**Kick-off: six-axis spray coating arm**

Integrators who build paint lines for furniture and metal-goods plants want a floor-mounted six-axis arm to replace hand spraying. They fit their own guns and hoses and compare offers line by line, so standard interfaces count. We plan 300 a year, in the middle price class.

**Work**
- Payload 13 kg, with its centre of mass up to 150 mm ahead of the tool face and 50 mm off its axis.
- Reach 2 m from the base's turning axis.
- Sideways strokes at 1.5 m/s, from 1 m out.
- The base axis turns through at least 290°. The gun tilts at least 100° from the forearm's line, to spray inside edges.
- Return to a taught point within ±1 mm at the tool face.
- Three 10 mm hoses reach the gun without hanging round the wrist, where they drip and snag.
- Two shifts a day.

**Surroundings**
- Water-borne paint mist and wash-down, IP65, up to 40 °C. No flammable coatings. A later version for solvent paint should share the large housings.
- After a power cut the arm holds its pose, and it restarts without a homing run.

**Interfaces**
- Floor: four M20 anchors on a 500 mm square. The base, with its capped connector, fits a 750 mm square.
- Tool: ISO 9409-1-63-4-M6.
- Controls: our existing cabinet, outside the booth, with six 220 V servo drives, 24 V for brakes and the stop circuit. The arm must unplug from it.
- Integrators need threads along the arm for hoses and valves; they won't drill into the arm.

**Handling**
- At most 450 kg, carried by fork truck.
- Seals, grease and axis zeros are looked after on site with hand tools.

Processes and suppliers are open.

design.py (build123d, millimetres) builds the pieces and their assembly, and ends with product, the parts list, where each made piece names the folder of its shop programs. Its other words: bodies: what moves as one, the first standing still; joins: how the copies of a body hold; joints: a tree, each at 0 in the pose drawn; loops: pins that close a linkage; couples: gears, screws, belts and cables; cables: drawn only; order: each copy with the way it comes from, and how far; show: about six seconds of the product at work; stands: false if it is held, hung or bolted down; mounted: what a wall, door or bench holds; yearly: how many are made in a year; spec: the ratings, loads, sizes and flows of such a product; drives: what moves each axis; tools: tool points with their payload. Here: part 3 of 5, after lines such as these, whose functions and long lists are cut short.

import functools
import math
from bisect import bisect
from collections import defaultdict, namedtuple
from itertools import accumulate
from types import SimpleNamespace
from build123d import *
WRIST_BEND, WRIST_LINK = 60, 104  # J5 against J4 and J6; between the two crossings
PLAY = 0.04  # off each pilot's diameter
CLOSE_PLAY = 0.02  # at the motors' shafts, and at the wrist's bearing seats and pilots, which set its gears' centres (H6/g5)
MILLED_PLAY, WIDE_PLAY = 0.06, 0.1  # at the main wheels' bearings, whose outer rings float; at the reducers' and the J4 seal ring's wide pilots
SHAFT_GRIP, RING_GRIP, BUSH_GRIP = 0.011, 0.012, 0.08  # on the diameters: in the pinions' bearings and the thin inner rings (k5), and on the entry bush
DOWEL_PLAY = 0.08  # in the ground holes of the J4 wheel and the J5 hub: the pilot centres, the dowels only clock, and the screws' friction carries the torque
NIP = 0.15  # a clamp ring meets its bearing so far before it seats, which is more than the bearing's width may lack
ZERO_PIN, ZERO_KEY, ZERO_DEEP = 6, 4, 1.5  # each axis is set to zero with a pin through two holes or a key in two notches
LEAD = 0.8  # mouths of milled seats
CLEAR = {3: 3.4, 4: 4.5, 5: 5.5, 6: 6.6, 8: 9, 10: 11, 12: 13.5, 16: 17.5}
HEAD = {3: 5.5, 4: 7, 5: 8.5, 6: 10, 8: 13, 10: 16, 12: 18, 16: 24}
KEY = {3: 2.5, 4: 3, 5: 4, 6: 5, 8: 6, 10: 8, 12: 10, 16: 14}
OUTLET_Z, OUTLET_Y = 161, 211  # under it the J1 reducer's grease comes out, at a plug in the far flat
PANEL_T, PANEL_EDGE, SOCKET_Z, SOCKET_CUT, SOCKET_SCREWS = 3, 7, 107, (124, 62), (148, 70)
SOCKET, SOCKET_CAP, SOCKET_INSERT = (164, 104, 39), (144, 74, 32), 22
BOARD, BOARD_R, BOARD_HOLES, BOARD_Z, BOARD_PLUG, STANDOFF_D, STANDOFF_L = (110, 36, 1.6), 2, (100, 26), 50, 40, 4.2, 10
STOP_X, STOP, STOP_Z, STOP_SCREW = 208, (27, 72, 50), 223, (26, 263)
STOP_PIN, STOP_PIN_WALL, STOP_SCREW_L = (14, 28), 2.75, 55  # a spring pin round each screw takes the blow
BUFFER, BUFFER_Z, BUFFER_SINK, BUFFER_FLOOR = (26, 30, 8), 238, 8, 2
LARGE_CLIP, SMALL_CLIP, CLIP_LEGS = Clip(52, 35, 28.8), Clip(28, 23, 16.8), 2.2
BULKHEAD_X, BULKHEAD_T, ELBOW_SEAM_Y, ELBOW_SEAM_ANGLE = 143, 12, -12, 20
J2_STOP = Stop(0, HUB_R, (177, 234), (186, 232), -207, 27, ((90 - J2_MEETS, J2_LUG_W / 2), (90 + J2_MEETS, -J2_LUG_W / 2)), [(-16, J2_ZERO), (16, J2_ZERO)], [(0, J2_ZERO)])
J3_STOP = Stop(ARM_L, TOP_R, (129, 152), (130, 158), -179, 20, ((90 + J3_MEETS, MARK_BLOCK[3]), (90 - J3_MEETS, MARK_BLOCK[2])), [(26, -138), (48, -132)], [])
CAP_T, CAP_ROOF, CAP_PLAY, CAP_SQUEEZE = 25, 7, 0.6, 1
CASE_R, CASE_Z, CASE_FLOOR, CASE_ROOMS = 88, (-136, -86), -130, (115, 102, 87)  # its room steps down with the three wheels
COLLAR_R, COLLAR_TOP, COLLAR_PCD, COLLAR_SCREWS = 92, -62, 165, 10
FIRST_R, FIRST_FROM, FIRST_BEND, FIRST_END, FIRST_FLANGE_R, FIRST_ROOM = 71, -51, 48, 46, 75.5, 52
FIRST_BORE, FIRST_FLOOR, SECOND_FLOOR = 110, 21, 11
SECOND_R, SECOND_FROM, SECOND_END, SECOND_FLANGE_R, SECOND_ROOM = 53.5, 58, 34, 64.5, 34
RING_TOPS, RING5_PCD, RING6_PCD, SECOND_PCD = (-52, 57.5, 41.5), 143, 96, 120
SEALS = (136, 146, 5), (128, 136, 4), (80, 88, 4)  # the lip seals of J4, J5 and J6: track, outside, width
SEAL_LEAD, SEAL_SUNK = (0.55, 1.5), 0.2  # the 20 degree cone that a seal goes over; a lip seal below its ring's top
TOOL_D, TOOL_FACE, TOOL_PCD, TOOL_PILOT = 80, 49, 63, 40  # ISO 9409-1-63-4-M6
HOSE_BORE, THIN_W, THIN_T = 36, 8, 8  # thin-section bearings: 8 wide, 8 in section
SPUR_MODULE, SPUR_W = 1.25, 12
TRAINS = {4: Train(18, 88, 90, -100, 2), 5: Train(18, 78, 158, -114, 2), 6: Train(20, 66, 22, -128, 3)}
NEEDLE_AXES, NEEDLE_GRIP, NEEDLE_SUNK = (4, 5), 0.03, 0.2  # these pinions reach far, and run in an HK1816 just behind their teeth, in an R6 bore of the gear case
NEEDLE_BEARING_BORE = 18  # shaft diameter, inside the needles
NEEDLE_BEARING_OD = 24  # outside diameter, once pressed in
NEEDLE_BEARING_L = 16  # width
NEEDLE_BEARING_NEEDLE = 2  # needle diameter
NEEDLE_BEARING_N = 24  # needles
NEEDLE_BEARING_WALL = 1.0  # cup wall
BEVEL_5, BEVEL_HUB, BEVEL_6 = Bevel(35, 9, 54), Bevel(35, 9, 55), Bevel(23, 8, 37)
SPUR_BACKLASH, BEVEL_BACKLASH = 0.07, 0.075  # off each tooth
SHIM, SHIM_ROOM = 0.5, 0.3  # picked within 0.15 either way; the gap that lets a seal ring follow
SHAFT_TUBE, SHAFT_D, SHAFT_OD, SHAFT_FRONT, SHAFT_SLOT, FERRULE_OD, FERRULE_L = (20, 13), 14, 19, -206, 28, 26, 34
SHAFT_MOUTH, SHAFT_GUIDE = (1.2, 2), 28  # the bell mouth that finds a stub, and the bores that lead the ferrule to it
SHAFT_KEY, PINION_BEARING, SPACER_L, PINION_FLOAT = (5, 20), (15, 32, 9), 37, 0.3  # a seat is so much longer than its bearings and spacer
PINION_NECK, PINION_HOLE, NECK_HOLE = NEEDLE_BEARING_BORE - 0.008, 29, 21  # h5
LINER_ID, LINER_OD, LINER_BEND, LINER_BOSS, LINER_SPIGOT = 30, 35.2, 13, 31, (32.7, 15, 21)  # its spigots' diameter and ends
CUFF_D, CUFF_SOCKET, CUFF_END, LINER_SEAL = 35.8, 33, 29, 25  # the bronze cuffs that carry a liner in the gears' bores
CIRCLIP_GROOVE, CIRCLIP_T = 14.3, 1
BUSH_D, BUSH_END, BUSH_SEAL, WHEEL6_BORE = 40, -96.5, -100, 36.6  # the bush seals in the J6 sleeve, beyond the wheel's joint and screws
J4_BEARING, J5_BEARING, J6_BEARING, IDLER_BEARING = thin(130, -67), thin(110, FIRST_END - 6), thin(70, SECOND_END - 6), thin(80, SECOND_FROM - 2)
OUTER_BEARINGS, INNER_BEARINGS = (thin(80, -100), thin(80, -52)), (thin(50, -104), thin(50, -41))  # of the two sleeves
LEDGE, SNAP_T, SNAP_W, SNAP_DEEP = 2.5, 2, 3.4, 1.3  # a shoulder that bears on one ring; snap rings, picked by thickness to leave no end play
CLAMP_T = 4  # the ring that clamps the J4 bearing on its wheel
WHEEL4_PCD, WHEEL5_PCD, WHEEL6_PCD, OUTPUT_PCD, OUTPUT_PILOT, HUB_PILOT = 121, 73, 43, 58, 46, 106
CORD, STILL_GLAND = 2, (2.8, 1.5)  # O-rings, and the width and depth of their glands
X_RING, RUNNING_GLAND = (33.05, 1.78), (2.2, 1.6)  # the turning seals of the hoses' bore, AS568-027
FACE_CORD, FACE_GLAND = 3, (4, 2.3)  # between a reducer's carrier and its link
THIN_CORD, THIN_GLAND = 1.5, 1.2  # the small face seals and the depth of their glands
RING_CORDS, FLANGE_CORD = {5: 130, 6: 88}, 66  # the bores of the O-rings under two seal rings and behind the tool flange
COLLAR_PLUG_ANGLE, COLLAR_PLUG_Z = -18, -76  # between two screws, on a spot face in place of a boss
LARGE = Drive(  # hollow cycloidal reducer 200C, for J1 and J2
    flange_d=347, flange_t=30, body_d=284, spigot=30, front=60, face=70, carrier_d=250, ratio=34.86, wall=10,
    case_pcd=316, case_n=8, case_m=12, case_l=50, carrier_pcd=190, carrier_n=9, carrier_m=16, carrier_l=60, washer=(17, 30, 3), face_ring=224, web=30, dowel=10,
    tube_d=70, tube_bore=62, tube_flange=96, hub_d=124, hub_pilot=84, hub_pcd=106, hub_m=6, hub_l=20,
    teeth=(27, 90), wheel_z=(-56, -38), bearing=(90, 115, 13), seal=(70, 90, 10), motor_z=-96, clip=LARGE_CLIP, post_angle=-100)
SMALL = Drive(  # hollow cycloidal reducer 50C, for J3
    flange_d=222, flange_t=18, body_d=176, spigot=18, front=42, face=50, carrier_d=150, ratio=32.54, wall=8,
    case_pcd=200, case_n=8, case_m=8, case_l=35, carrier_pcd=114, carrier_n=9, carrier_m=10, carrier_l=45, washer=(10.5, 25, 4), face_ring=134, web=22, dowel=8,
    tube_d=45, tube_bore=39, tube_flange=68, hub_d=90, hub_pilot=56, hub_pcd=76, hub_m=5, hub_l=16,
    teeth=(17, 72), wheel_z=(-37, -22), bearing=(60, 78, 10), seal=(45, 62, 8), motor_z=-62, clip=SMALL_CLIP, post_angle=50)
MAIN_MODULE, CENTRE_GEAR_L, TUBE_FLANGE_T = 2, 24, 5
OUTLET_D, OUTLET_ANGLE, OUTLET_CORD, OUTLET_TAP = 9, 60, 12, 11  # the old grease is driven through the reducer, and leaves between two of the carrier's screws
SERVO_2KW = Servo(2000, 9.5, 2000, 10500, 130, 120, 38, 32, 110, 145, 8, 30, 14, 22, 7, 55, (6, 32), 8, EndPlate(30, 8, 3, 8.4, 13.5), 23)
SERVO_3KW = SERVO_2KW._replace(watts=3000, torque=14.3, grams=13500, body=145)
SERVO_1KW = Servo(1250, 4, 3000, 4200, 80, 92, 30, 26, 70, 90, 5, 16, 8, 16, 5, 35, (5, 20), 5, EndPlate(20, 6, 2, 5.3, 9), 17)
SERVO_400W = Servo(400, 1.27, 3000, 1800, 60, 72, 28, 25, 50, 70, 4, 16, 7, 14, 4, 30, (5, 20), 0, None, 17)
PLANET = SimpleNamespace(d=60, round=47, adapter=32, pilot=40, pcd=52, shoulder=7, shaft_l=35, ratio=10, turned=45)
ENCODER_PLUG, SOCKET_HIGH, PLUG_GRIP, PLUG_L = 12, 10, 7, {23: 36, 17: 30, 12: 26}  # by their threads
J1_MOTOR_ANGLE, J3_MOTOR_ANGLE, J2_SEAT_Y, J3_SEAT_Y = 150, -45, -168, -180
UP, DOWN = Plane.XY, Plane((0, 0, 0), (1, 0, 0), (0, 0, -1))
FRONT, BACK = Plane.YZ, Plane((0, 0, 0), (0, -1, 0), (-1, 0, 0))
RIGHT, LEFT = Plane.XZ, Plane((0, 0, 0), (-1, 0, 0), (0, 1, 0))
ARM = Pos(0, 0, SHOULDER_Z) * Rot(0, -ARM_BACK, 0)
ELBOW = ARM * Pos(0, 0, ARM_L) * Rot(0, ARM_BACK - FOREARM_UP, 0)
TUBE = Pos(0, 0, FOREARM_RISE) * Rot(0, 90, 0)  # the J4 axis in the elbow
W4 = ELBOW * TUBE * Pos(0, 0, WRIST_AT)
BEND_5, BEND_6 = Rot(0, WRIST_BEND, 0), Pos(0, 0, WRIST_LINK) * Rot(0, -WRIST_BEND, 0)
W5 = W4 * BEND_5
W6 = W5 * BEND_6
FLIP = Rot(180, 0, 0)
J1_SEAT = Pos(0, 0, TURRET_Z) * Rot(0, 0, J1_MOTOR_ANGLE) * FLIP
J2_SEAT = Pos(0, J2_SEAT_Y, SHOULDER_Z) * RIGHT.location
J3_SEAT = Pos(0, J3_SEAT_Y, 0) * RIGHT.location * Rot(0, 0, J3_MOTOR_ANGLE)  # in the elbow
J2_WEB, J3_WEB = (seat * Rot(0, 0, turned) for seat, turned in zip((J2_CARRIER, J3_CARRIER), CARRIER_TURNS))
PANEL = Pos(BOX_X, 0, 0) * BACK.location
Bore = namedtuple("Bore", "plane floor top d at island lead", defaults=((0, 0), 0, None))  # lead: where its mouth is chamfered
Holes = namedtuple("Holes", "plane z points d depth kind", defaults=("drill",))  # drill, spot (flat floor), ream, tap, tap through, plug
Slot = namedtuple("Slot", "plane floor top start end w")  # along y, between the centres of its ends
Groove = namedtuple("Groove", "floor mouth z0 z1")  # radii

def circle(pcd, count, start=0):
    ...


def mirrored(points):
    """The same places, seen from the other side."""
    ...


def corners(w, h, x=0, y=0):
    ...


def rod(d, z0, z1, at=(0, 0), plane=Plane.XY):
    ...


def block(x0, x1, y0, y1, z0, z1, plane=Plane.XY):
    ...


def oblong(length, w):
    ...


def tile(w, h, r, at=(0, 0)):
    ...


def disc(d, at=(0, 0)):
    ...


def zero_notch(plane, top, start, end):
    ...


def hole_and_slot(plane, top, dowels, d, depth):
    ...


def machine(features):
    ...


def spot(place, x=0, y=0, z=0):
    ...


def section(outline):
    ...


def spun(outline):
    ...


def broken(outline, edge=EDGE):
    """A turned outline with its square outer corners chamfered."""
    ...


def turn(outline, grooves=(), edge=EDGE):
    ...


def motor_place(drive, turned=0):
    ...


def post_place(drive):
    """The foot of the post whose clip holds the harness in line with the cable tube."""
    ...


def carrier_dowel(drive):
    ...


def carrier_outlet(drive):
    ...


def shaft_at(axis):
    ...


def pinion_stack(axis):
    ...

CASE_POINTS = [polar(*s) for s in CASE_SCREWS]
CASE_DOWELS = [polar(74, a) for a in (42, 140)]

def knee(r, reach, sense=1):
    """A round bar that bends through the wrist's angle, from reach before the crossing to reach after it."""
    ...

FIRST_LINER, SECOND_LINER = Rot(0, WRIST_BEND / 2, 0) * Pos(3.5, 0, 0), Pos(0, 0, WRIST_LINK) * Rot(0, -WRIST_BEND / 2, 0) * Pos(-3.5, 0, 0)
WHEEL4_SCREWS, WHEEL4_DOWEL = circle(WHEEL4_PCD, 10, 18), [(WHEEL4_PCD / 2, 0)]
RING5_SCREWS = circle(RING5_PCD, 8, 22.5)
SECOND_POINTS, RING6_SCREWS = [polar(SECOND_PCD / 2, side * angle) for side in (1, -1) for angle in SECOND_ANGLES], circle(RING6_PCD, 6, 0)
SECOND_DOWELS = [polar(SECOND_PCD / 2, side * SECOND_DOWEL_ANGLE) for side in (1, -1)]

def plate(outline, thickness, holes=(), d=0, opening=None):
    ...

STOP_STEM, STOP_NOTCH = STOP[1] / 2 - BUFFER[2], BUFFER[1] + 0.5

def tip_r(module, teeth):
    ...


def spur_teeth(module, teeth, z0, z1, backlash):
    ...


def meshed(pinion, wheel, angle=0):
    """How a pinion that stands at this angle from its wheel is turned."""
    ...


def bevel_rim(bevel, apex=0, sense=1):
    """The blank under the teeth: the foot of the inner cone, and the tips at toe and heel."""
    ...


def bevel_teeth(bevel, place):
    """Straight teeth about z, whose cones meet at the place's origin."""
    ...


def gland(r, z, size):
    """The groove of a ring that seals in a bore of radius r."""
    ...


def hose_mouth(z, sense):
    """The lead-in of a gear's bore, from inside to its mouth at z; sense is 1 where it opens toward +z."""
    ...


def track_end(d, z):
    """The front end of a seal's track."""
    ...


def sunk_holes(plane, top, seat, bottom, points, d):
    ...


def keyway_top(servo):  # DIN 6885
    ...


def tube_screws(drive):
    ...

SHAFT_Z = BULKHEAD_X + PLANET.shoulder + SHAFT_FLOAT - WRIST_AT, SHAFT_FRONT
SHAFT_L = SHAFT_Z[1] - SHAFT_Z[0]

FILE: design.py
SHAFT_END = [(SHAFT_TUBE[1] / 2, SHAFT_SLOT + 2), (SHAFT_D / 2, SHAFT_SLOT + 2), (SHAFT_D / 2, SHAFT_MOUTH[1]), (SHAFT_D / 2 + SHAFT_MOUTH[0], 0),
             ((SHAFT_OD - PLAY) / 2, 0), ((SHAFT_OD - PLAY) / 2, FERRULE_L), (SHAFT_TUBE[0] / 2, FERRULE_L)]
DRIVE_SHAFT = [*SHAFT_END, *[(r, SHAFT_L - z) for r, z in SHAFT_END[::-1]]]
SHAFT_SLOTS = [Slot(FRONT, SHAFT_D / 2 - 2, SHAFT_OD / 2, start, end, SHAFT_KEY[0] + CLOSE_PLAY) for start, end in ((-SHAFT_KEY[0], SHAFT_SLOT - SHAFT_KEY[0] / 2), (SHAFT_L - SHAFT_SLOT + SHAFT_KEY[0] / 2, SHAFT_L + SHAFT_KEY[0]))]


def make_drive_shaft():
    with BuildPart() as p:
        turn(DRIVE_SHAFT)
        machine(SHAFT_SLOTS)
    return p.part


def sleeve(inner, outer, length):
    return [(inner / 2, 0), (outer / 2, 0), (outer / 2, length), (inner / 2, length)]


FERRULE = sleeve(SHAFT_OD, FERRULE_OD, FERRULE_L)  # it keeps the slotted end from opening
SPACER = sleeve(PINION_BEARING[0] + 0.1, PINION_BEARING[0] + 4, SPACER_L)


def make_shaft_ferrule():
    with BuildPart() as p:
        turn(FERRULE)
    return p.part


def make_bearing_spacer():
    with BuildPart() as p:
        turn(SPACER)
    return p.part


PINION_BACK = {axis: CASE_Z[0] - pinion_stack(axis) for axis in TRAINS}
PINION_BEARINGS = [(axis, z) for axis, train in TRAINS.items() for z in (*[CASE_Z[0] - k * PINION_BEARING[2] for k in range(1, train.bearings)], PINION_BACK[axis])]  # J6 has two next to its teeth
PINION_TAIL = SHAFT_Z[1] - SHAFT_SLOT + 1
PINION_KEY_Z = PINION_TAIL + 3 + SHAFT_KEY[1] / 2
PINION_GROOVES = {axis: Groove(CIRCLIP_GROOVE / 2, PINION_BEARING[0] / 2 + 1, back - CIRCLIP_T - 0.1, back) for axis, back in PINION_BACK.items()}  # DIN 471
PINION_KEYWAY = Slot(FRONT, SHAFT_D / 2 - 3, SHAFT_D / 2, PINION_KEY_Z - (SHAFT_KEY[1] - SHAFT_KEY[0]) / 2, PINION_KEY_Z + (SHAFT_KEY[1] - SHAFT_KEY[0]) / 2, SHAFT_KEY[0])  # DIN 6885


def pinion_shaft_outline(axis):
    z, tip, tail, seat = TRAINS[axis].z, tip_r(SPUR_MODULE, TRAINS[axis].pinion), (SHAFT_D - PLAY) / 2, (PINION_BEARING[0] + SHAFT_GRIP) / 2
    return [(0, PINION_TAIL), (tail, PINION_TAIL), (tail, SHAFT_Z[1] + 0.5), (seat, SHAFT_Z[1] + 0.5), (seat, CASE_Z[0]), (PINION_NECK / 2, CASE_Z[0]), (PINION_NECK / 2, z), (tip, z), (tip, z + SPUR_W), (0, z + SPUR_W)]


def pinion_shaft(axis):
    with BuildPart() as p:
        turn(pinion_shaft_outline(axis), [PINION_GROOVES[axis]])
        machine([PINION_KEYWAY])
        spur_teeth(SPUR_MODULE, TRAINS[axis].pinion, TRAINS[axis].z - 1, TRAINS[axis].z + SPUR_W + 1, SPUR_BACKLASH)
    return p.part


def make_j4_pinion():
    return pinion_shaft(4)


def make_j5_pinion():
    return pinion_shaft(5)


def make_j6_pinion():
    return pinion_shaft(6)


# ---------------------------------------------------------------- wrist: what stands still on the forearm
RING4_POINTS = circle(COLLAR_PCD, COLLAR_SCREWS)
RING4_SHORT, RING4_LONG = [*RING4_POINTS[1:3], *RING4_POINTS[-2:]], [RING4_POINTS[0], *RING4_POINTS[3:-2]]  # the first housing overhangs the four short ones, which go in before it
CASE_SEAT = CASE_Z[0] + 14
CASE_STEPS = {axis: TRAINS[axis].z - 1 for axis in NEEDLE_AXES}
CASE_LEVELS = CASE_Z[1], *CASE_STEPS.values(), CASE_FLOOR
GEAR_CASE = [(BUSH_D / 2, CASE_Z[0]), (CASE_R - PLAY / 2, CASE_Z[0]), (CASE_R - PLAY / 2, CASE_Z[1]), *[(d / 2, z) for k, d in enumerate(CASE_ROOMS) for z in CASE_LEVELS[k:k + 2]], (BUSH_D / 2, CASE_FLOOR)]


def needle_seat(axis):
    """The pocket round the teeth, the needle bearing's bore and the hole behind it; a recess at the back leaves the case on the ball bearing's outer ring alone."""
    at, step = shaft_at(axis), CASE_STEPS[axis]
    floor = step - NEEDLE_BEARING_L - 2 * NEEDLE_SUNK
    return [Bore(UP, step, CASE_Z[1], PINION_HOLE, at), Bore(UP, floor, step, NEEDLE_BEARING_OD - NEEDLE_GRIP, at, lead=step), Bore(UP, CASE_Z[0] - 0.5, floor, NECK_HOLE, at),
            Bore(DOWN, -CASE_Z[0] - 1, -CASE_Z[0], PINION_HOLE, *mirrored([at]))]


GEAR_CASE_FEATURES = [*[f for axis in NEEDLE_AXES for f in needle_seat(axis)], Bore(UP, CASE_Z[0] - 0.5, CASE_Z[1], PINION_HOLE, shaft_at(6)), *sunk_holes(UP, CASE_Z[1], CASE_SEAT, CASE_Z[0], CASE_POINTS, 6),
                      Holes(UP, CASE_Z[1], RING4_LONG, 5, 13, "tap"), *hole_and_slot(DOWN, -CASE_Z[0], mirrored(CASE_DOWELS), 6, 8)]


def make_gear_case():
    with BuildPart() as p:
        turn(GEAR_CASE)
        machine(GEAR_CASE_FEATURES)
    return p.part


COLLAR_SPIGOT = (J4_BEARING.out + LEDGE, J4_BEARING.z1 - 0.5)  # it centres the seal ring
COLLAR = [(CASE_R, CASE_Z[1] - 4), (COLLAR_R - 2, CASE_Z[1] - 4), (COLLAR_R, CASE_Z[1] - 1), (COLLAR_R, COLLAR_TOP), (COLLAR_SPIGOT[0], COLLAR_TOP), COLLAR_SPIGOT, (J4_BEARING.nest, COLLAR_SPIGOT[1]),
          (J4_BEARING.nest, J4_BEARING.z0), (J4_BEARING.out - LEDGE, J4_BEARING.z0), (J4_BEARING.out - LEDGE, CASE_Z[1]), (CASE_R, CASE_Z[1])]
COLLAR_PLUG = Plane(Rot(0, 0, COLLAR_PLUG_ANGLE) * Pos(0, 0, COLLAR_PLUG_Z) * FRONT.location)
COLLAR_FEATURES = [Holes(UP, COLLAR_TOP, RING4_LONG, CLEAR[5], COLLAR_TOP - CASE_Z[1]), Holes(UP, COLLAR_TOP, RING4_SHORT, 5, 13, "tap"),
                   Holes(COLLAR_PLUG, COLLAR_R, [(0, 0)], 14, 2, "spot"), Holes(COLLAR_PLUG, COLLAR_R - 2, [(0, 0)], 8, 21, "plug")]


def make_wrist_collar():
    with BuildPart() as p:
        turn(COLLAR)
        machine(COLLAR_FEATURES)
    return p.part


def seal_seat(k, bore):
    """From a ring's top down into its bore; the seal is pressed in, and renewed, from outside."""
    (_, outside, width), top = SEALS[k], RING_TOPS[k]
    return [(outside / 2, top), (outside / 2, top - SEAL_SUNK - width), (bore, top - SEAL_SUNK - width)]


RING_FACES, RING4_SEAT = (COLLAR_TOP + NIP, FIRST_END + SHIM_ROOM, SECOND_END + SHIM_ROOM), RING_TOPS[0] - 5.2
RING_4 = [(COLLAR_SPIGOT[0] + WIDE_PLAY / 2, J4_BEARING.z1), (COLLAR_SPIGOT[0] + WIDE_PLAY / 2, RING_FACES[0]), (COLLAR_R, RING_FACES[0]), (COLLAR_R, RING_TOPS[0] - 1.5), (COLLAR_R - 1.5, RING_TOPS[0]),
          *seal_seat(0, J4_BEARING.out - LEDGE), (J4_BEARING.out - LEDGE, J4_BEARING.z1)]
RING_5 = [(J5_BEARING.nest, J5_BEARING.z1), (J5_BEARING.nest, RING_FACES[1]), (FIRST_FLANGE_R, RING_FACES[1]), (FIRST_FLANGE_R, RING_TOPS[1]), *seal_seat(1, SECOND_FLANGE_R),
          (SECOND_FLANGE_R, J5_BEARING.z1 + 3), (J5_BEARING.out - LEDGE, J5_BEARING.z1 + 3), (J5_BEARING.out - LEDGE, J5_BEARING.z1)]
RING_6 = [(J6_BEARING.nest, J6_BEARING.z1), (J6_BEARING.nest, RING_FACES[2]), (SECOND_R, RING_FACES[2]), (SECOND_R, RING_TOPS[2]), *seal_seat(2, J6_BEARING.out - LEDGE), (J6_BEARING.out - LEDGE, J6_BEARING.z1)]
RING_NOTCHES = [zero_notch(UP, top, seal[1] / 2 + ZERO_KEY, r + 2) for top, seal, r in zip(RING_TOPS, SEALS, (COLLAR_R, FIRST_FLANGE_R, SECOND_R))]
RING_FEATURES = ([*sunk_holes(UP, RING_TOPS[0], RING4_SEAT, COLLAR_TOP, RING4_POINTS, 5), RING_NOTCHES[0]], [Holes(UP, RING_TOPS[1], RING5_SCREWS, CLEAR[3], RING_TOPS[1] - FIRST_END), RING_NOTCHES[1]],
                 [Holes(UP, RING_TOPS[2], RING6_SCREWS, CLEAR[3], RING_TOPS[2] - SECOND_END), RING_NOTCHES[2]])


def seal_ring(outline, k):
    """It clamps a bearing's outer ring and carries the joint's lip seal; at J5 and J6 that outer ring stands proud and centres it."""
    with BuildPart() as p:
        turn(outline)
        machine(RING_FEATURES[k])
    return p.part


def make_j4_seal_ring():
    return seal_ring(RING_4, 0)


def make_j5_seal_ring():
    return seal_ring(RING_5, 1)


def make_j6_seal_ring():
    return seal_ring(RING_6, 2)


ENTRY_BUSH = [(LINER_ID / 2 + 3, CASE_Z[0] - 3), (BUSH_D / 2 + 4, CASE_Z[0] - 3), (BUSH_D / 2 + 4, CASE_Z[0]), ((BUSH_D + BUSH_GRIP) / 2, CASE_Z[0]), ((BUSH_D + BUSH_GRIP) / 2, CASE_FLOOR),
              (CUFF_D / 2 - 0.1, CASE_FLOOR), (CUFF_D / 2 - 0.1, BUSH_END), (LINER_ID / 2, BUSH_END), (LINER_ID / 2, CASE_Z[0] + 1)]
BUSH_GLAND = gland(HOSE_BORE / 2, BUSH_SEAL, RUNNING_GLAND)


def make_entry_bush():
    with BuildPart() as p:
        turn(ENTRY_BUSH, [BUSH_GLAND])
    return p.part


# ---------------------------------------------------------------- wrist: the nested gears
WHEEL_R = {axis: tip_r(SPUR_MODULE, train.wheel) for axis, train in TRAINS.items()}
WHEEL_Z = {axis: (train.z, train.z + SPUR_W) for axis, train in TRAINS.items()}
WHEEL_SEATS = {4: J4_BEARING.z0 + NIP, 5: WHEEL_Z[5][0] + 3.5, 6: WHEEL_Z[6][0] + 4}
WHEEL_GAP = 2 * NIP  # each wheel clamps two bearings
SLEEVE_ENDS = {5: INNER_BEARINGS[0].z0, 6: WHEEL_Z[6][1] + WHEEL_GAP}  # the wheels bear on the inner rings, clear of these
WHEEL5_SCREWS, WHEEL6_SCREWS, OUTPUT_SCREWS = circle(WHEEL5_PCD, 8), circle(WHEEL6_PCD, 8), circle(OUTPUT_PCD, 8, 22.5)
DOWEL_GRIP = 0.008  # m6
WHEEL5_DOWELS, WHEEL6_DOWELS, DOWEL_DEEP = circle(WHEEL5_PCD, 2, 22.5), circle(WHEEL6_PCD, 2, 22.5), (8, 4.5)  # they carry the torque, shut in between blind holes in sleeve and wheel


def wheel_4():
    """It is also the J4 journal: it carries the main bearing, the seal's track and the first housing."""
    (rear, front), main, z0, spigot, track = OUTER_BEARINGS, J4_BEARING, WHEEL_Z[4][0], (FIRST_BORE - CLOSE_PLAY) / 2, SEALS[0][0]
    return [(rear.nest, z0), (WHEEL_R[4], z0), (WHEEL_R[4], WHEEL_SEATS[4]), (main.seat, WHEEL_SEATS[4]), (main.seat, main.z1), (track / 2, main.z1), *track_end(track, FIRST_FROM), (spigot, FIRST_FROM), (spigot, front.z1),
            (front.nest, front.z1), (front.nest, front.z0), (front.out - LEDGE, front.z0), (rear.out - LEDGE, rear.z1), (rear.nest, rear.z1)]


def wheel_5():
    rear, inner, (z0, z1), recess = OUTER_BEARINGS[0], INNER_BEARINGS[0], WHEEL_Z[5], WHEEL5_PCD / 2 + 4
    pilot, floor = rear.seat + CLOSE_PLAY / 2, SLEEVE_ENDS[5] - WHEEL_GAP
    return [(inner.out - 1.5, WHEEL_SEATS[5]), (recess, WHEEL_SEATS[5]), (recess, z0), (WHEEL_R[5], z0), (WHEEL_R[5], z1), (rear.r + LEDGE, z1), (rear.r + LEDGE, rear.z0), (pilot, rear.z0), (pilot, floor), (inner.out - 1.5, floor)]


def wheel_6():
    rear, (z0, z1), recess, pilot = INNER_BEARINGS[0], WHEEL_Z[6], WHEEL6_PCD / 2 + 4, INNER_BEARINGS[0].seat + CLOSE_PLAY / 2
    return [(WHEEL6_BORE / 2, WHEEL_SEATS[6]), (recess, WHEEL_SEATS[6]), (recess, z0), (WHEEL_R[6], z0), (WHEEL_R[6], z1), (rear.r + 5, z1), (rear.r + LEDGE, rear.z0), (pilot, rear.z0), (pilot, z1), (WHEEL6_BORE / 2, z1)]


WHEEL_OUTLINES = {4: wheel_4(), 5: wheel_5(), 6: wheel_6()}
WHEEL_GROOVES = {4: [Groove(WHEEL_R[4] - 3 * SPUR_MODULE, WHEEL_R[4] + 1, WHEEL_Z[4][1], WHEEL_SEATS[4])], 5: [], 6: []}  # a 50 mm hob runs out here
WHEEL_HOLES = {axis: [Holes(UP, top, screws, CLEAR[d], top - WHEEL_SEATS[axis]), Holes(UP, top, mirrored(dowels), d + play, DOWEL_DEEP[1], "spot")] for axis, screws, dowels, d, play, top in (
    (4, WHEEL4_SCREWS, WHEEL4_DOWEL, 4, DOWEL_PLAY, FIRST_FROM), (5, WHEEL5_SCREWS, WHEEL5_DOWELS, 3, CLOSE_PLAY, SLEEVE_ENDS[5] - WHEEL_GAP),
    (6, WHEEL6_SCREWS, WHEEL6_DOWELS, 3, CLOSE_PLAY, SLEEVE_ENDS[6] - WHEEL_GAP))}
CLAMP_RING = sleeve(2 * WHEEL_R[4] + 0.5, 2 * (J4_BEARING.r + LEDGE), CLAMP_T)  # it passes over the teeth
CLAMP_HOLES = [Holes(UP, CLAMP_T, WHEEL4_SCREWS, CLEAR[4], CLAMP_T)]


def make_j4_clamp_ring():
    with BuildPart() as p:
        turn(CLAMP_RING)
        machine(CLAMP_HOLES)
    return p.part


def wrist_wheel(axis):
    with BuildPart() as p:
        turn(WHEEL_OUTLINES[axis], WHEEL_GROOVES[axis])
        machine(WHEEL_HOLES[axis])
        spur_teeth(SPUR_MODULE, TRAINS[axis].wheel, WHEEL_Z[axis][0] - 1, WHEEL_Z[axis][1] + 1, SPUR_BACKLASH)
    return p.part


def make_j4_wheel():
    return wrist_wheel(4)


def make_j5_wheel():
    return wrist_wheel(5)


def make_j6_wheel():
    return wrist_wheel(6)


def outer_sleeve():
    outer, (rear, front), rim = OUTER_BEARINGS[1], INNER_BEARINGS, bevel_rim(BEVEL_5, sense=-1)
    return [(front.nest, rim[0][1]), *rim, (BEVEL_5.r, outer.z1 + 6), (outer.r + LEDGE, outer.z1 + 6), (outer.r + LEDGE, outer.z1), (outer.seat, outer.z1), (outer.seat, SLEEVE_ENDS[5]),
            (rear.nest, SLEEVE_ENDS[5]), (rear.nest, rear.z1), (rear.out - LEDGE, rear.z1), (front.out - LEDGE, front.z0), (front.nest, front.z0)]


def inner_sleeve():
    front, rim, end = INNER_BEARINGS[1], bevel_rim(BEVEL_6, sense=-1), SLEEVE_ENDS[6]
    return [*hose_mouth(rim[0][1], 1), *rim, (BEVEL_6.r, front.z1 + 5), (front.r + LEDGE, front.z1 + 5), (front.r + LEDGE, front.z1), (front.seat, front.z1), (front.seat, end), *hose_mouth(end, -1)[::-1]]


def relief(bearings):
    """Between its two seats a sleeve is thinner, so that the front bearing slips along it."""
    rear, front = bearings
    return Groove(rear.r - 0.25, rear.r + 1, rear.z1 + 3, front.z0 - 3)


def sleeve_spacer(bearings):
    """Between the inner rings; it is ground to match the ledge between the outer ones."""
    rear, front = bearings
    return sleeve(2 * rear.r + 0.1, 2 * (rear.r + LEDGE), front.z0 - rear.z1)


def shim(bearing):
    return plate(disc(2 * bearing.out - 0.3), SHIM, opening=disc(2 * (bearing.out - LEDGE)))


HUB_FLANGE, OUTPUT_END = J5_BEARING.z1 + 3.5, J6_BEARING.z1 - NIP


def j5_hub():
    ring, idler, rim, track = J5_BEARING, IDLER_BEARING, bevel_rim(BEVEL_HUB), SEALS[1][0]
    return [(idler.r + 1, rim[0][1]), *rim[:2], (ring.seat, rim[2][1]), (ring.seat, ring.z1), (ring.r + 2, ring.z1), (ring.r + 2, HUB_FLANGE), (track / 2, HUB_FLANGE), *track_end(track, SECOND_FROM), (HUB_PILOT / 2, SECOND_FROM),
            (HUB_PILOT / 2, idler.z0 - NIP), (idler.out, idler.z0 - NIP), (idler.out, idler.z0 - SHIM), (idler.out - LEDGE, idler.z0 - SHIM), (idler.out - LEDGE, idler.z0 - 3), (idler.r + 1, idler.z0 - 3)]


def idler():
    ring, near, far = IDLER_BEARING, bevel_rim(BEVEL_6), bevel_rim(BEVEL_6, WRIST_LINK, -1)
    return [*hose_mouth(near[0][1], -1), *near, (BEVEL_6.r, ring.z0 - 6), (ring.seat, ring.z0 - 6), (ring.seat, ring.z1), (ring.r + LEDGE, ring.z1), (ring.r + LEDGE, ring.z1 + 3), (BEVEL_6.r, ring.z1 + 3),
            *far[::-1], *hose_mouth(far[0][1], 1)[::-1]]


def output_gear():
    """The step at its end holds the O-ring that parts the grease from the flange's holes and the hoses' bore."""
    ring, rim, pilot, gland = J6_BEARING, bevel_rim(BEVEL_6), (OUTPUT_PILOT - PLAY) / 2, J6_BEARING.z1 - THIN_GLAND
    return [*hose_mouth(rim[0][1], -1), *rim, (BEVEL_6.r, ring.z0), (ring.seat, ring.z0), (ring.seat, gland), (FLANGE_CORD / 2, gland), (FLANGE_CORD / 2, OUTPUT_END),
            (pilot, OUTPUT_END), (pilot, ring.z1 + 2.5), (HOSE_BORE / 2, ring.z1 + 2.5)]


def snap_groove(seat):
    return Groove(seat.r - SNAP_DEEP, seat.r + 1, seat.z0 - SNAP_T - CLOSE_PLAY, seat.z0)


HALF_TURN = Rot(0, 0, 180)
OUTER_SLEEVE_HOLES = [Holes(DOWN, -SLEEVE_ENDS[5], WHEEL5_SCREWS, 3, 10.5, "tap"), Holes(DOWN, -SLEEVE_ENDS[5], WHEEL5_DOWELS, 3, DOWEL_DEEP[0], "ream")]
INNER_SLEEVE_HOLES = [Holes(DOWN, -SLEEVE_ENDS[6], WHEEL6_SCREWS, 3, 9, "tap"), Holes(DOWN, -SLEEVE_ENDS[6], WHEEL6_DOWELS, 3, DOWEL_DEEP[0], "ream")]
HUB_HOLES = [Holes(UP, SECOND_FROM, SECOND_POINTS, 4, SECOND_FROM - HUB_FLANGE, "tap through"), Holes(UP, SECOND_FROM, SECOND_DOWELS, 4 + DOWEL_PLAY, 5.5, "spot")]
OUTPUT_DOWEL = [(-OUTPUT_PCD / 2, 0)]
OUTPUT_HOLES = [Holes(UP, OUTPUT_END, OUTPUT_SCREWS, 4, 7, "tap"), Holes(UP, OUTPUT_END, OUTPUT_DOWEL, 4, 6, "ream")]


def make_j5_spacer():
    with BuildPart() as p:
        turn(sleeve_spacer(OUTER_BEARINGS))
    return p.part


def make_j6_spacer():
    with BuildPart() as p:
        turn(sleeve_spacer(INNER_BEARINGS))
    return p.part


def make_j5_shim():
    return shim(J5_BEARING)


def make_j6_shim():
    return shim(IDLER_BEARING)


def make_output_shim():
    return shim(J6_BEARING)


def make_j5_sleeve():
    with BuildPart() as p:
        turn(outer_sleeve(), [relief(OUTER_BEARINGS)])
        machine(OUTER_SLEEVE_HOLES)
        bevel_teeth(BEVEL_5, FLIP)
    return p.part


def make_j6_sleeve():
    with BuildPart() as p:
        turn(inner_sleeve(), [relief(INNER_BEARINGS)])
        machine(INNER_SLEEVE_HOLES)
        bevel_teeth(BEVEL_6, FLIP)
    return p.part


def make_j5_hub():
    with BuildPart() as p:
        turn(j5_hub(), [snap_groove(J5_BEARING)])
        machine(HUB_HOLES)
        bevel_teeth(BEVEL_HUB, HALF_TURN)
    return p.part


def make_idler():
    with BuildPart() as p:
        turn(idler(), [snap_groove(IDLER_BEARING)])
        bevel_teeth(BEVEL_6, HALF_TURN)
        bevel_teeth(BEVEL_6, Pos(0, 0, WRIST_LINK) * HALF_TURN * FLIP)
    return p.part


def make_output_gear():
    with BuildPart() as p:
        turn(output_gear())
        machine(OUTPUT_HOLES)
        bevel_teeth(BEVEL_6, Location())
    return p.part


TOOL_BACK, TOOL_SEAT = J6_BEARING.z1, TOOL_FACE - 7
TOOL_FLANGE = [(HOSE_BORE / 2, TOOL_BACK + 3), (OUTPUT_PILOT / 2, TOOL_BACK + 3), (OUTPUT_PILOT / 2, TOOL_BACK), (J6_BEARING.r + LEDGE, TOOL_BACK), (J6_BEARING.r + LEDGE, TOOL_BACK + 0.5), (TOOL_D / 2, TOOL_BACK + 0.5),
               *track_end(TOOL_D, TOOL_FACE), (TOOL_PILOT / 2, TOOL_FACE), (TOOL_PILOT / 2, TOOL_FACE - 6), (HOSE_BORE / 2, TOOL_FACE - 6)]
TOOL_HOLES = [*sunk_holes(UP, TOOL_FACE, TOOL_SEAT, TOOL_BACK, OUTPUT_SCREWS, 4), Holes(UP, TOOL_FACE, circle(TOOL_PCD, 4, 45), 6, 8, "tap"),
              Holes(UP, TOOL_FACE, [(TOOL_PCD / 2, 0)], 6, 8, "ream"), zero_notch(UP, TOOL_FACE, TOOL_D / 2 - 2, TOOL_D / 2 + 2), Holes(DOWN, -TOOL_BACK, OUTPUT_DOWEL, 4, 6.5, "ream")]


def make_tool_flange():  # ISO 9409-1-63-4-M6
    with BuildPart() as p:
        turn(TOOL_FLANGE)
        machine(TOOL_HOLES)
    return p.part


def liner_tube(d, reach):
    return knee(d / 2, LINER_BEND).fuse(rod(d, -reach, -LINER_BEND), BEND_5 * rod(d, LINER_BEND, reach))


def make_hose_liner():  # keeps the hoses out of the grease
    spigot, start, end = LINER_SPIGOT
    with BuildPart() as p:
        add(liner_tube(LINER_OD, start))
        add([leg * rod(spigot, start, end) for leg in (FLIP, BEND_5)])
        add(FIRST_LINER * rod(10, LINER_ID / 2, LINER_BOSS, plane=LEFT))
        add(liner_tube(LINER_ID, end + 1), mode=Mode.SUBTRACT)
        add(FIRST_LINER * rod(5.2, LINER_BOSS - 10, LINER_BOSS, plane=LEFT), mode=Mode.SUBTRACT)
    return p.part


LINER_CUFF = [(CUFF_SOCKET / 2, LINER_SPIGOT[1]), (CUFF_D / 2, LINER_SPIGOT[1]), (CUFF_D / 2, CUFF_END), (LINER_ID / 2, CUFF_END), (LINER_ID / 2, LINER_SPIGOT[2]), (CUFF_SOCKET / 2, LINER_SPIGOT[2])]
CUFF_GLAND = gland(HOSE_BORE / 2, LINER_SEAL, RUNNING_GLAND)


def make_liner_cuff():
    """Glued onto a liner in a jig; it runs in a gear's ground bore, so that its seal carries none of the hoses' load."""
    with BuildPart() as p:
        turn(LINER_CUFF, [CUFF_GLAND])
    return p.part


# ---------------------------------------------------------------- bought: reducers
def case_screws(drive):
    return circle(drive.case_pcd, drive.case_n, 180 / drive.case_n)


@functools.cache
def make_reducer_case(drive):
    bore, body = drive.carrier_d / 2 + 0.05, (drive.body_d - WIDE_PLAY) / 2
    with BuildPart() as p:
        turn([(bore, -drive.spigot), (body, -drive.spigot), (body, 0), (drive.flange_d / 2, 0), (drive.flange_d / 2, drive.flange_t), (body, drive.flange_t), (body, drive.front), (bore, drive.front)],
             [Groove(bore + 4, bore - 1, 0, drive.flange_t), Groove(drive.body_d / 2 - 2.5, body + 1, -drive.spigot / 2 - 2.1, -drive.spigot / 2 + 2.1)], LEAD)
        machine([Holes(UP, drive.flange_t, case_screws(drive), CLEAR[drive.case_m], drive.flange_t)])
    return p.part


def carrier_holes(drive):
    return [Holes(UP, drive.face, circle(drive.carrier_pcd, drive.carrier_n), drive.carrier_m, drive.carrier_l - drive.washer[2] - drive.web + 4, "tap"), Holes(UP, drive.face, tube_screws(drive), 4, 9, "tap"),
            Holes(UP, drive.face, [carrier_dowel(drive)], drive.dowel, 1.5 * drive.dowel, "ream"),
            Holes(UP, drive.face, [carrier_outlet(drive)], OUTLET_D, drive.face + drive.spigot)]


@functools.cache
def make_reducer_carrier(drive):
    r, recess, floor, back = (drive.carrier_d - WIDE_PLAY) / 2, drive.hub_d / 2 + 0.05, drive.wheel_z[1] + CENTRE_GEAR_L + 0.05, 2 - drive.spigot
    with BuildPart() as p:
        turn([(drive.tube_d / 2, floor), (recess, floor), (recess, back), (r, back), (r, 0.05), (r + 4, 0.05), (r + 4, drive.flange_t - 0.05), (r, drive.flange_t - 0.05), (r, drive.face), (drive.tube_d / 2, drive.face)],
             [Groove(drive.face_ring / 2, drive.face_ring / 2 + FACE_GLAND[0], drive.face - FACE_GLAND[1], drive.face)], LEAD)
        machine(carrier_holes(drive))
    return p.part


def centre_gear_holes(drive):
    return [Holes(DOWN, -drive.wheel_z[1], circle(drive.hub_pcd, 6), drive.hub_m, 11, "tap")]


@functools.cache
def make_centre_gear(drive):
    z, bore, pilot = drive.wheel_z[1], drive.tube_d / 2 + 3, (drive.hub_pilot - PLAY) / 2
    with BuildPart() as p:
        turn([(bore, z - 3.5), (pilot, z - 3.5), (pilot, z), (drive.hub_d / 2, z), (drive.hub_d / 2, z + CENTRE_GEAR_L), (bore, z + CENTRE_GEAR_L)])
        machine(centre_gear_holes(drive))
    return p.part


PLANET_L = PLANET.round + PLANET.adapter
PLANET_HOLES = [Holes(UP, 0, circle(PLANET.pcd, 4, 45 - PLANET.turned), 5, 12, "tap"), Holes(DOWN, PLANET_L, circle(SERVO_400W.pcd, 4, 45), SERVO_400W.screw, 11, "tap")]


def shaft_key(d, key, middle):
    """As it lies in its shaft, on +x."""
    return Solid.extrude(FRONT.location * Pos(0, middle, d / 2 - key[0] / 2 - 0.5) * oblong(key[1], key[0]), (key[0], 0, 0))


@functools.cache
def make_planetary_case():
    with BuildPart() as p:
        turn([(0, -PLANET.round), (PLANET.d / 2 - 0.5, -PLANET.round), (PLANET.d / 2 - 0.5, 0), ((PLANET.pilot - PLAY) / 2, 0), ((PLANET.pilot - PLAY) / 2, 3), (0, 3)])
        extrude(UP.offset(-PLANET_L) * tile(PLANET.d, PLANET.d, 6), amount=PLANET.adapter)
        add([rod(17.1, 0, 4), rod(36.1, -20.05, 0.05), rod(26.1, -PLANET_L, -20), rod(SERVO_400W.pilot, -PLANET_L, -PLANET_L + 4)], mode=Mode.SUBTRACT)
        machine(PLANET_HOLES)
    return p.part


@functools.cache
def make_planetary_output():
    with BuildPart() as p:
        turn([(0, -20), (18, -20), (18, 0), (8.5, 0), (8.5, PLANET.shoulder), ((SHAFT_D - PLAY) / 2, PLANET.shoulder), ((SHAFT_D - PLAY) / 2, PLANET.shaft_l), (0, PLANET.shaft_l)])
        add(shaft_key(SHAFT_D, SHAFT_KEY, PLANET.shaft_l - 3 - SHAFT_KEY[1] / 2))
    return p.part


@functools.cache
def make_planetary_input():
    s = SERVO_400W
    mouth, floor = s.shoulder - PLANET_L, s.shaft_l + 1 - PLANET_L
    with BuildPart() as p:
        turn([(s.shaft / 2, mouth), (13, mouth), (13, -20.5), (0, -20.5), (0, floor), (s.shaft / 2, floor)])
        add(block(0, keyway_top(s), -s.key[0] / 2, s.key[0] / 2, mouth, floor), mode=Mode.SUBTRACT)
    return p.part


# ---------------------------------------------------------------- bought: servo motors, shaft along z from the flange
def servo_section(servo):
    """The square frame, fluted at its corners for the screws."""
    with BuildSketch(mode=Mode.PRIVATE) as s:
        RectangleRounded(servo.frame, servo.frame, servo.frame / 9)
        with PolarLocations(servo.pcd / 2 - HEAD[servo.screw] / 2 - 1.5, 4, 45):
            Rectangle(servo.frame / 2, servo.frame / 2, align=(Align.MIN, Align.CENTER), mode=Mode.SUBTRACT)
    return s.sketch


def cap_r(servo):
    return servo.pcd / 2 - HEAD[servo.screw] / 2 - 4

def servo_sockets(servo):
    """Where the power socket and the encoder's stand, each with its thread; on the wrist motors both face the rear."""
    back = -servo.body - servo.brake
    if servo is SERVO_400W:
        return [(Pos(0, y, back - servo.encoder) * FLIP, d) for y, d in ((12, servo.plug), (-14, ENCODER_PLUG))]
    return [(Pos(0, y, z) * LEFT.location, d) for y, z, d in ((servo.frame / 2, 18 - servo.body, servo.plug), (cap_r(servo) + 1, back - servo.encoder / 2, ENCODER_PLUG))]


def socket(place, d):
    with BuildPart(mode=Mode.PRIVATE) as p:
        add(spun([(0, -4), (d / 2 + 2, -4), (d / 2 + 2, SOCKET_HIGH - PLUG_GRIP - 1), (d / 2, SOCKET_HIGH - PLUG_GRIP - 1), (d / 2, SOCKET_HIGH), (d / 2 - 2, SOCKET_HIGH), (d / 2 - 2, 4), (0, 4)]))
        add(block(d / 2 - 3.2, d / 2 - 1, -0.8, 0.8, 4, SOCKET_HIGH))  # its key
    return place * p.part


def socket_thread(place, d):
    return {"male": True, "d": d, "pitch": 1, "from": spot(place, z=SOCKET_HIGH), "to": spot(place, z=SOCKET_HIGH - PLUG_GRIP - 1)}


def rotor_room(servo, gap=0.0):
    """The rotor's outline, or its room."""
    core, journal, stub, end = servo.frame * 0.27 + 8 * gap, servo.shaft / 2 + 3 + gap, servo.shaft / 2 - 2 + gap, -servo.body - servo.brake - servo.encoder / 2 - gap
    return [(0, end), (stub, end), (stub, 12 - servo.body - gap), (core, 12 - servo.body - gap), (core, gap - servo.flange - 6), (journal, gap - servo.flange - 6), (journal, servo.shoulder), (0, servo.shoulder)]


@functools.cache
def make_servo_stator(servo):
    with BuildPart() as p:
        extrude(tile(servo.frame, servo.frame, servo.frame / 9), amount=-servo.flange)
        extrude(UP.offset(-servo.flange) * servo_section(servo), amount=servo.flange - servo.body)
        turn([(0, 0), ((servo.pilot - PLAY) / 2, 0), ((servo.pilot - PLAY) / 2, servo.shoulder - 1), (0, servo.shoulder - 1)])
        if servo is not SERVO_400W:
            add(socket(*servo_sockets(servo)[0]))
        add(spun(rotor_room(servo, 0.05)), mode=Mode.SUBTRACT)
        machine([Holes(UP, 0, circle(servo.pcd, 4, 45), CLEAR[servo.screw], servo.flange)])
    return p.part


def rotor_holes(servo):
    return [Holes(UP, servo.shaft_l, [(0, 0)], servo.end_screw, 2 * servo.end_screw + 6, "tap")] if servo.end_screw else []


@functools.cache
def make_servo_rotor(servo):
    r = (servo.shaft - CLOSE_PLAY) / 2
    with BuildPart() as p:
        turn([*rotor_room(servo)[:-1], (r, servo.shoulder), (r, servo.shaft_l), (0, servo.shaft_l)])
        add(shaft_key(servo.shaft, servo.key, servo.shaft_l - 3 - servo.key[1] / 2))
        machine(rotor_holes(servo))
    return p.part


@functools.cache
def make_servo_brake(servo):
    with BuildPart() as p:
        extrude(UP.offset(-servo.body) * servo_section(servo), amount=-servo.brake)
        chamfer(p.faces().filter_by(Plane.XY).edges(), 1)
        add(spun(rotor_room(servo, 0.05)), mode=Mode.SUBTRACT)
    return p.part


@functools.cache
def make_servo_encoder(servo):
    back = -servo.body - servo.brake
    with BuildPart() as p:
        turn([(0, back - servo.encoder), (cap_r(servo), back - servo.encoder), (cap_r(servo), back), (0, back)], edge=2)
        add([socket(*s) for s in servo_sockets(servo)[servo is not SERVO_400W:]])
        add(spun(rotor_room(servo, 0.05)), mode=Mode.SUBTRACT)
    return p.part


@functools.cache
def make_plug(d):
    """A round plug with its coupling nut; its origin is the socket's rim."""
    top = PLUG_L[d] - PLUG_GRIP
    with BuildPart() as p:
        turn([(d / 2, -PLUG_GRIP), (d / 2 + 2, -PLUG_GRIP), (d / 2 + 2, 5), (d / 2, 5), (d / 2, top - 8), (d / 4 + 1, top), (0, top), (0, -5), (d / 2 - 2.1, -5), (d / 2 - 2.1, 0), (d / 2, 0)])
        add(block(d / 2 - 3.3, d / 2 - 1, -0.9, 0.9, -5, 0), mode=Mode.SUBTRACT)  # keyway
    return p.part


# ---------------------------------------------------------------- bought: the base's connector, along z out of its plate
SOCKET_HOLES = [Holes(DOWN, 0, corners(*SOCKET_SCREWS), 4, 11, "tap")]


def make_connector_socket():
    with BuildPart() as p:
        extrude(tile(*SOCKET[:2], 6), amount=SOCKET[2])
        chamfer(p.faces().sort_by(Axis.Z)[-1].edges(), 2)
        extrude(tile(SOCKET_CUT[0] - 1, SOCKET_CUT[1] - 1, 4), amount=-SOCKET_INSERT)  # the contact inserts
        extrude(UP.offset(SOCKET[2]) * tile(SOCKET_CAP[0] - 10, SOCKET_CAP[1] - 10, 4), amount=10)
        add(block(-SOCKET_CAP[0] / 2 + 4.5, SOCKET_CAP[0] / 2 - 4.5, -20, 20, SOCKET[2] + 6, SOCKET[2] + 8))  # the cap's catches
        machine(SOCKET_HOLES)
    return p.part


def make_connector_cap():
    with BuildPart() as p:
        extrude(tile(*SOCKET_CAP[:2], 8), amount=SOCKET_CAP[2])
        fillet(p.faces().sort_by(Axis.Z)[-1].edges(), 3)
        extrude(tile(SOCKET_CAP[0] - 9.8, SOCKET_CAP[1] - 9.8, 4), amount=SOCKET_CAP[2] - 4, mode=Mode.SUBTRACT)
        add(block(-SOCKET_CAP[0] / 2 + 4.4, SOCKET_CAP[0] / 2 - 4.4, -20.5, 20.5, 5.95, 8.5), mode=Mode.SUBTRACT)
    return p.part


# ---------------------------------------------------------------- bought: bearings, seals, fasteners
KNURL_GRIP = 0.08
STANDOFF_HOLES = [Holes(UP, STANDOFF_L, [(0, 0)], 3, 4.5, "tap")]
LUG = SimpleNamespace(w=8.5, t=1.7, end=15.75, barrel=7, d=4.8, bore=3.1)


def race(bore, outer, width, inner):
    deep, middle = (outer - bore) / 2, (outer + bore) / 4
    r0, r1 = (bore / 2, bore / 2 + 0.34 * deep) if inner else (outer / 2 - 0.34 * deep, outer / 2)
    with BuildPart() as p:
        with BuildSketch(Plane.XZ):
            Polygon(*broken([(r0, 0), (r1, 0), (r1, width), (r0, width)], 0.3), align=None)
            with Locations((middle, width / 2)):
                Circle(0.25 * deep + (0 if inner else 0.03), mode=Mode.ADD if inner else Mode.SUBTRACT)
        revolve(axis=Axis.Z)
    return p.part


@functools.cache
def make_inner_ring(bore, outer=None, width=THIN_W):
    return race(bore, outer or bore + 2 * THIN_T, width, True)


@functools.cache
def make_outer_ring(bore, outer=None, width=THIN_W):
    return race(bore, outer or bore + 2 * THIN_T, width, False)


@functools.cache
def make_pinion_bearing(inner):  # 6002
    bore, outer, width = PINION_BEARING
    r0, r1, track = (bore / 2, 10.2, 10.5) if inner else (outer / 2, 10.23, 10.53)
    with BuildPart() as p:
        revolve(section([(r0, 0), (r1, 0), (r1, width / 2 - 0.5), (track, width / 2 - 0.5), (track, width / 2 + 0.5), (r1, width / 2 + 0.5), (r1, width), (r0, width)]), Axis.Z)
    return p.part


def make_needle_bearing_cup():
    with BuildPart() as cup:
        Cylinder(NEEDLE_BEARING_OD / 2, NEEDLE_BEARING_L)
        fillet(cup.edges().filter_by(GeomType.CIRCLE), 0.8 * NEEDLE_BEARING_WALL)  # drawn and rolled over
        Cylinder(NEEDLE_BEARING_OD / 2 - NEEDLE_BEARING_WALL, NEEDLE_BEARING_L - 2 * NEEDLE_BEARING_WALL, mode=Mode.SUBTRACT)
        Cylinder(NEEDLE_BEARING_BORE / 2 + 0.2 * NEEDLE_BEARING_NEEDLE, NEEDLE_BEARING_L, mode=Mode.SUBTRACT)  # the lips keep the cage in
    return Pos(0, 0, NEEDLE_BEARING_L / 2) * cup.part


def make_needle_bearing_needles():
    middle, room = (NEEDLE_BEARING_BORE + NEEDLE_BEARING_NEEDLE) / 2, NEEDLE_BEARING_L - 2 * NEEDLE_BEARING_WALL
    with BuildPart() as needles:
        Cylinder(middle + 0.25 * NEEDLE_BEARING_NEEDLE, room - 0.2)  # the cage
        Cylinder(middle - 0.2 * NEEDLE_BEARING_NEEDLE, room, mode=Mode.SUBTRACT)
        with PolarLocations(middle, NEEDLE_BEARING_N):
            Cylinder(NEEDLE_BEARING_NEEDLE / 2 - 0.01, room - 0.4 * NEEDLE_BEARING_NEEDLE - 0.6)
    return Pos(0, 0, NEEDLE_BEARING_L / 2) * needles.part


@functools.cache
def make_shaft_seal(d, outer, w):
    r, h = d / 2, (outer - d) / 2
    ring = [(0.93, 0), (1, 0.1), (1, 0.9), (0.93, 1), (0.76, 1), (0.72, 0.95), (0.72, 0.28)]
    lip = [(0.3, 0.28), (0.25, 0.42), (0.3, 0.56), (0.3, 0.76), (0.36, 0.8), (0.36, 0.88), (0.3, 0.95), (0.23, 0.95), (0, 0.72), (0.205, 0.28), (0.22, 0)]
    with BuildPart() as p:
        revolve(section([*[(r + a * h, b * w) for a, b in ring], *[(r + a * w, b * w) for a, b in lip]]), Axis.Z)
    return p.part


@functools.cache
def make_o_ring(bore, cord=CORD):
    with BuildPart() as p:
        Torus((bore + cord) / 2, cord / 2)
    return p.part


@functools.cache
def make_x_ring():
    bore, cord = X_RING
    with BuildPart() as p:
        with BuildSketch(Plane.XZ):
            with Locations(((bore + cord) / 2, 0)):
                Rectangle(0.7 * cord, 0.7 * cord)
                with GridLocations(0.6 * cord, 0.6 * cord, 2, 2):
                    Circle(0.2 * cord)
        revolve(axis=Axis.Z)
    return p.part


@functools.cache
def make_spring_pin():  # ISO 8752, as fitted
    d, length = STOP_PIN
    with BuildPart() as p:
        turn(sleeve(d - 2 * STOP_PIN_WALL, d, length), edge=LEAD)
        add(block(0, d, -0.5, 0.5, 0, length), mode=Mode.SUBTRACT)
    return p.part


@functools.cache
def make_washer(bore, outer, thickness):
    with BuildPart() as p:
        revolve(section(sleeve(bore, outer, thickness)), Axis.Z)
    return p.part


def make_snap_ring(seat):
    with BuildPart() as p:
        revolve(section(sleeve(2 * (seat.r - SNAP_DEEP), 2 * (seat.r - SNAP_DEEP + SNAP_W), SNAP_T)), Axis.Z, revolution_arc=354)
    return p.part


@functools.cache
def make_circlip():  # DIN 471, 15 x 1
    r, lug, back, gap = CIRCLIP_GROOVE / 2, 3.6, 2.2, 3.3
    with BuildPart() as p:
        with BuildSketch():
            with Locations((0, 0.2 * back)):
                Circle(r + 0.8 * back)
            with Locations((0, -0.6 * r)):
                Rectangle(3 * gap, r + lug, align=(Align.CENTER, Align.MAX))
            Circle(r + lug, mode=Mode.INTERSECT)
            Circle(r, mode=Mode.SUBTRACT)
            Rectangle(gap, r + 2 * lug, align=(Align.CENTER, Align.MAX), mode=Mode.SUBTRACT)
            with Locations((-gap, -8.4), (gap, -8.4)):
                Circle(0.85, mode=Mode.SUBTRACT)
        extrude(amount=CIRCLIP_T)
    return p.part


def hex_socket(across, top, depth):
    with BuildSketch(UP.offset(top), mode=Mode.PRIVATE) as s:
        RegularPolygon(across / 2, 6, major_radius=False)
    extrude(s.sketch, amount=-depth, mode=Mode.SUBTRACT)


@functools.cache
def make_screw(d, length):  # ISO 4762
    tip, r = min(0.12 * d, 0.6), HEAD[d] / 2
    with BuildPart() as p:
        revolve(section([(0, -length), (d / 2 - tip, -length), (d / 2, tip - length), (d / 2, 0), (r, 0), (r, 0.9 * d), (r - 0.09 * d, d), (0, d)]), Axis.Z)
        hex_socket(KEY[d], d, 0.55 * d)
    return p.part


def make_liner_bolt(length):  # ISO 4017 M5
    with BuildPart() as p:
        revolve(section([(0, -length), (1.9, -length), (2.5, 0.6 - length), (2.5, 0), (0, 0)]), Axis.Z)
        with BuildSketch():
            RegularPolygon(4, 6, major_radius=False)
        extrude(amount=3.5)
    return p.part


@functools.cache
def make_button_screw(d, length):  # ISO 7380
    with BuildPart() as p:
        with BuildSketch(Plane.XZ):
            with BuildLine():
                Polyline((0.47 * d, 0.55 * d), (0, 0.55 * d), (0, -length), (0.38 * d, -length), (d / 2, 0.12 * d - length), (d / 2, 0), (0.95 * d, 0), (0.95 * d, 0.08 * d))
                RadiusArc((0.95 * d, 0.08 * d), (0.47 * d, 0.55 * d), -1.1 * d)
            make_face()
        revolve(axis=Axis.Z)
        hex_socket(d / 2 + 0.5, 0.55 * d, 0.33 * d)
    return p.part


@functools.cache
def make_standoff():
    with BuildPart() as p:
        r, knurl = STANDOFF_D / 2, (STANDOFF_D + KNURL_GRIP) / 2
        revolve(section([(0, 0), (knurl, 0), (knurl, PANEL_T), (r, PANEL_T), (r, STANDOFF_L), (0, STANDOFF_L)]), Axis.Z)
        machine(STANDOFF_HOLES)
    return p.part


@functools.cache
def make_earth_lug():  # 4 mm2, M5; the lead leaves along +x
    with BuildPart() as p:
        with BuildSketch():
            with Locations((1.5, 0)):
                SlotOverall(LUG.w + 3, LUG.w)
            Circle(2.65, mode=Mode.SUBTRACT)
        extrude(amount=LUG.t)
        add(block(5, LUG.end - LUG.barrel + 1, -1.6, 1.6, 0, LUG.t))
        add(rod(LUG.d, LUG.end - LUG.barrel, LUG.end, (0, LUG.d / 2), FRONT))
        add(rod(LUG.bore, LUG.end - LUG.barrel + 1.5, LUG.end, (0, LUG.d / 2), FRONT), mode=Mode.SUBTRACT)
    return p.part


@functools.cache
def make_screw_plug(d):  # DIN 908
    with BuildPart() as p:
        revolve(section([(0, -8), (d / 2 - 0.7, -8), (d / 2, -7.3), (d / 2, -1.5), (d / 2 - 0.8, -1.5), (d / 2 - 0.8, 0), (d / 2 + 2, 0), (d / 2 + 2, 2.5), (d / 2 + 1.5, 3), (0, 3)]), Axis.Z)
        hex_socket(d / 2, 3, d / 2)
    return p.part


@functools.cache
def make_dowel(d, length):  # ISO 2338
    with BuildPart() as p:
        turn([(0, 0), (d / 2, 0), (d / 2, length), (0, length)], edge=d / 10)
    return p.part


@functools.cache
def make_key():  # DIN 6885 A
    with BuildPart() as p:
        with BuildSketch():
            SlotOverall(*SHAFT_KEY[::-1])
        extrude(amount=SHAFT_KEY[0])
        chamfer(p.faces().filter_by(Plane.XY).edges(), 0.3)
    return p.part


@functools.cache
def make_cable_clip(clip):
    """A rubber-lined P-clip; its screw is at +x."""
    with BuildPart() as p:
        with BuildSketch(Plane.XZ):
            with Locations((0, clip.high)):
                Circle(clip.high)
            Rectangle(clip.reach + 7.5, CLIP_LEGS, align=(Align.MIN, Align.MIN))
            with Locations((0, clip.high)):
                Circle(clip.d / 2, mode=Mode.SUBTRACT)
        extrude(amount=7.5, both=True)
        machine([Holes(UP, CLIP_LEGS, [(clip.reach, 0)], 6.4, CLIP_LEGS)])
    return p.part


# ---------------------------------------------------------------- places
LARGE_CASES, LARGE_CARRIERS, SMALL_CASE, SMALL_CARRIER = (J1_SEAT, J2_SEAT), (J1_SEAT, ARM * J2_WEB), ELBOW * J3_SEAT, ARM * J3_WEB
LARGE_MOTORS, SMALL_MOTOR = [seat * motor_place(LARGE) for seat in LARGE_CASES], SMALL_CASE * motor_place(SMALL, 90 - J3_MOTOR_ANGLE)
LARGE_ROTORS, SMALL_ROTOR = [motor * meshed(*LARGE.teeth) for motor in LARGE_MOTORS], SMALL_CASE * motor_place(SMALL) * meshed(*SMALL.teeth)
SHAFTS = [W4 * Pos(*shaft_at(axis)) * meshed(*train[:3]) for axis, train in TRAINS.items()]
NEEDLES = [SHAFTS[axis - 4] * Pos(0, 0, step - NEEDLE_SUNK - NEEDLE_BEARING_L) for axis, step in CASE_STEPS.items()]
PLANETS = [ELBOW * TUBE * Pos(*shaft_at(axis), BULKHEAD_X) * Rot(0, 0, PLANET.turned) for axis in TRAINS]
WRIST_MOTORS = [planet * Pos(0, 0, -PLANET_L) for planet in PLANETS]
MOTORS = [(SERVO_2KW, LARGE_MOTORS[0]), (SERVO_3KW, LARGE_MOTORS[1]), (SERVO_1KW, SMALL_MOTOR), *[(SERVO_400W, motor) for motor in WRIST_MOTORS]]
POWER_PLUGS, ENCODER_PLUGS = ([motor * servo_sockets(servo)[k][0] * Pos(0, 0, SOCKET_HIGH) for servo, motor in MOTORS] for k in (0, 1))
BEARINGS_80 = [W4 * Pos(0, 0, OUTER_BEARINGS[0].z0), W4 * Pos(0, 0, OUTER_BEARINGS[1].z0), W5 * Pos(0, 0, IDLER_BEARING.z0)]
LINERS = W4, W5 * Pos(0, 0, WRIST_LINK) * Rot(0, 2 * WRIST_BEND, 0)
LINER_ENDS, SEAL_PLACES = [place * leg for place in LINERS for leg in (FLIP, BEND_5)], [frame * Pos(0, 0, top - SEAL_SUNK) * FLIP for frame, top in zip((W4, W5, W6), RING_TOPS)]
CONNECTOR = PANEL * Pos(0, SOCKET_Z, PANEL_T)
STOP_BLOCK = Plane((STOP_X, 0, STOP_Z), (0, 0, 1), (1, 0, 0)).location
BUFFERS = [STOP_BLOCK * Pos(BUFFER_Z - STOP_Z, 0, STOP[0] / 2) * side.offset(STOP_STEM).location for side in (RIGHT, LEFT)]
CAPS = [ARM * RIGHT.location * Pos(0, stop.z, -stop.y - CAP_ROOF) for stop in (J2_STOP, J3_STOP)]
OUTLETS = [(seat * Pos(*carrier_outlet(drive), drive.face), drive) for seat, drive in zip((*LARGE_CARRIERS, SMALL_CARRIER), (LARGE, LARGE, SMALL))]
DRAIN_PORT = LEFT.location * Pos(0, OUTLET_Z, OUTLET_Y)
POSTS = [J1_SEAT * post_place(LARGE), SMALL_CASE * post_place(SMALL)]
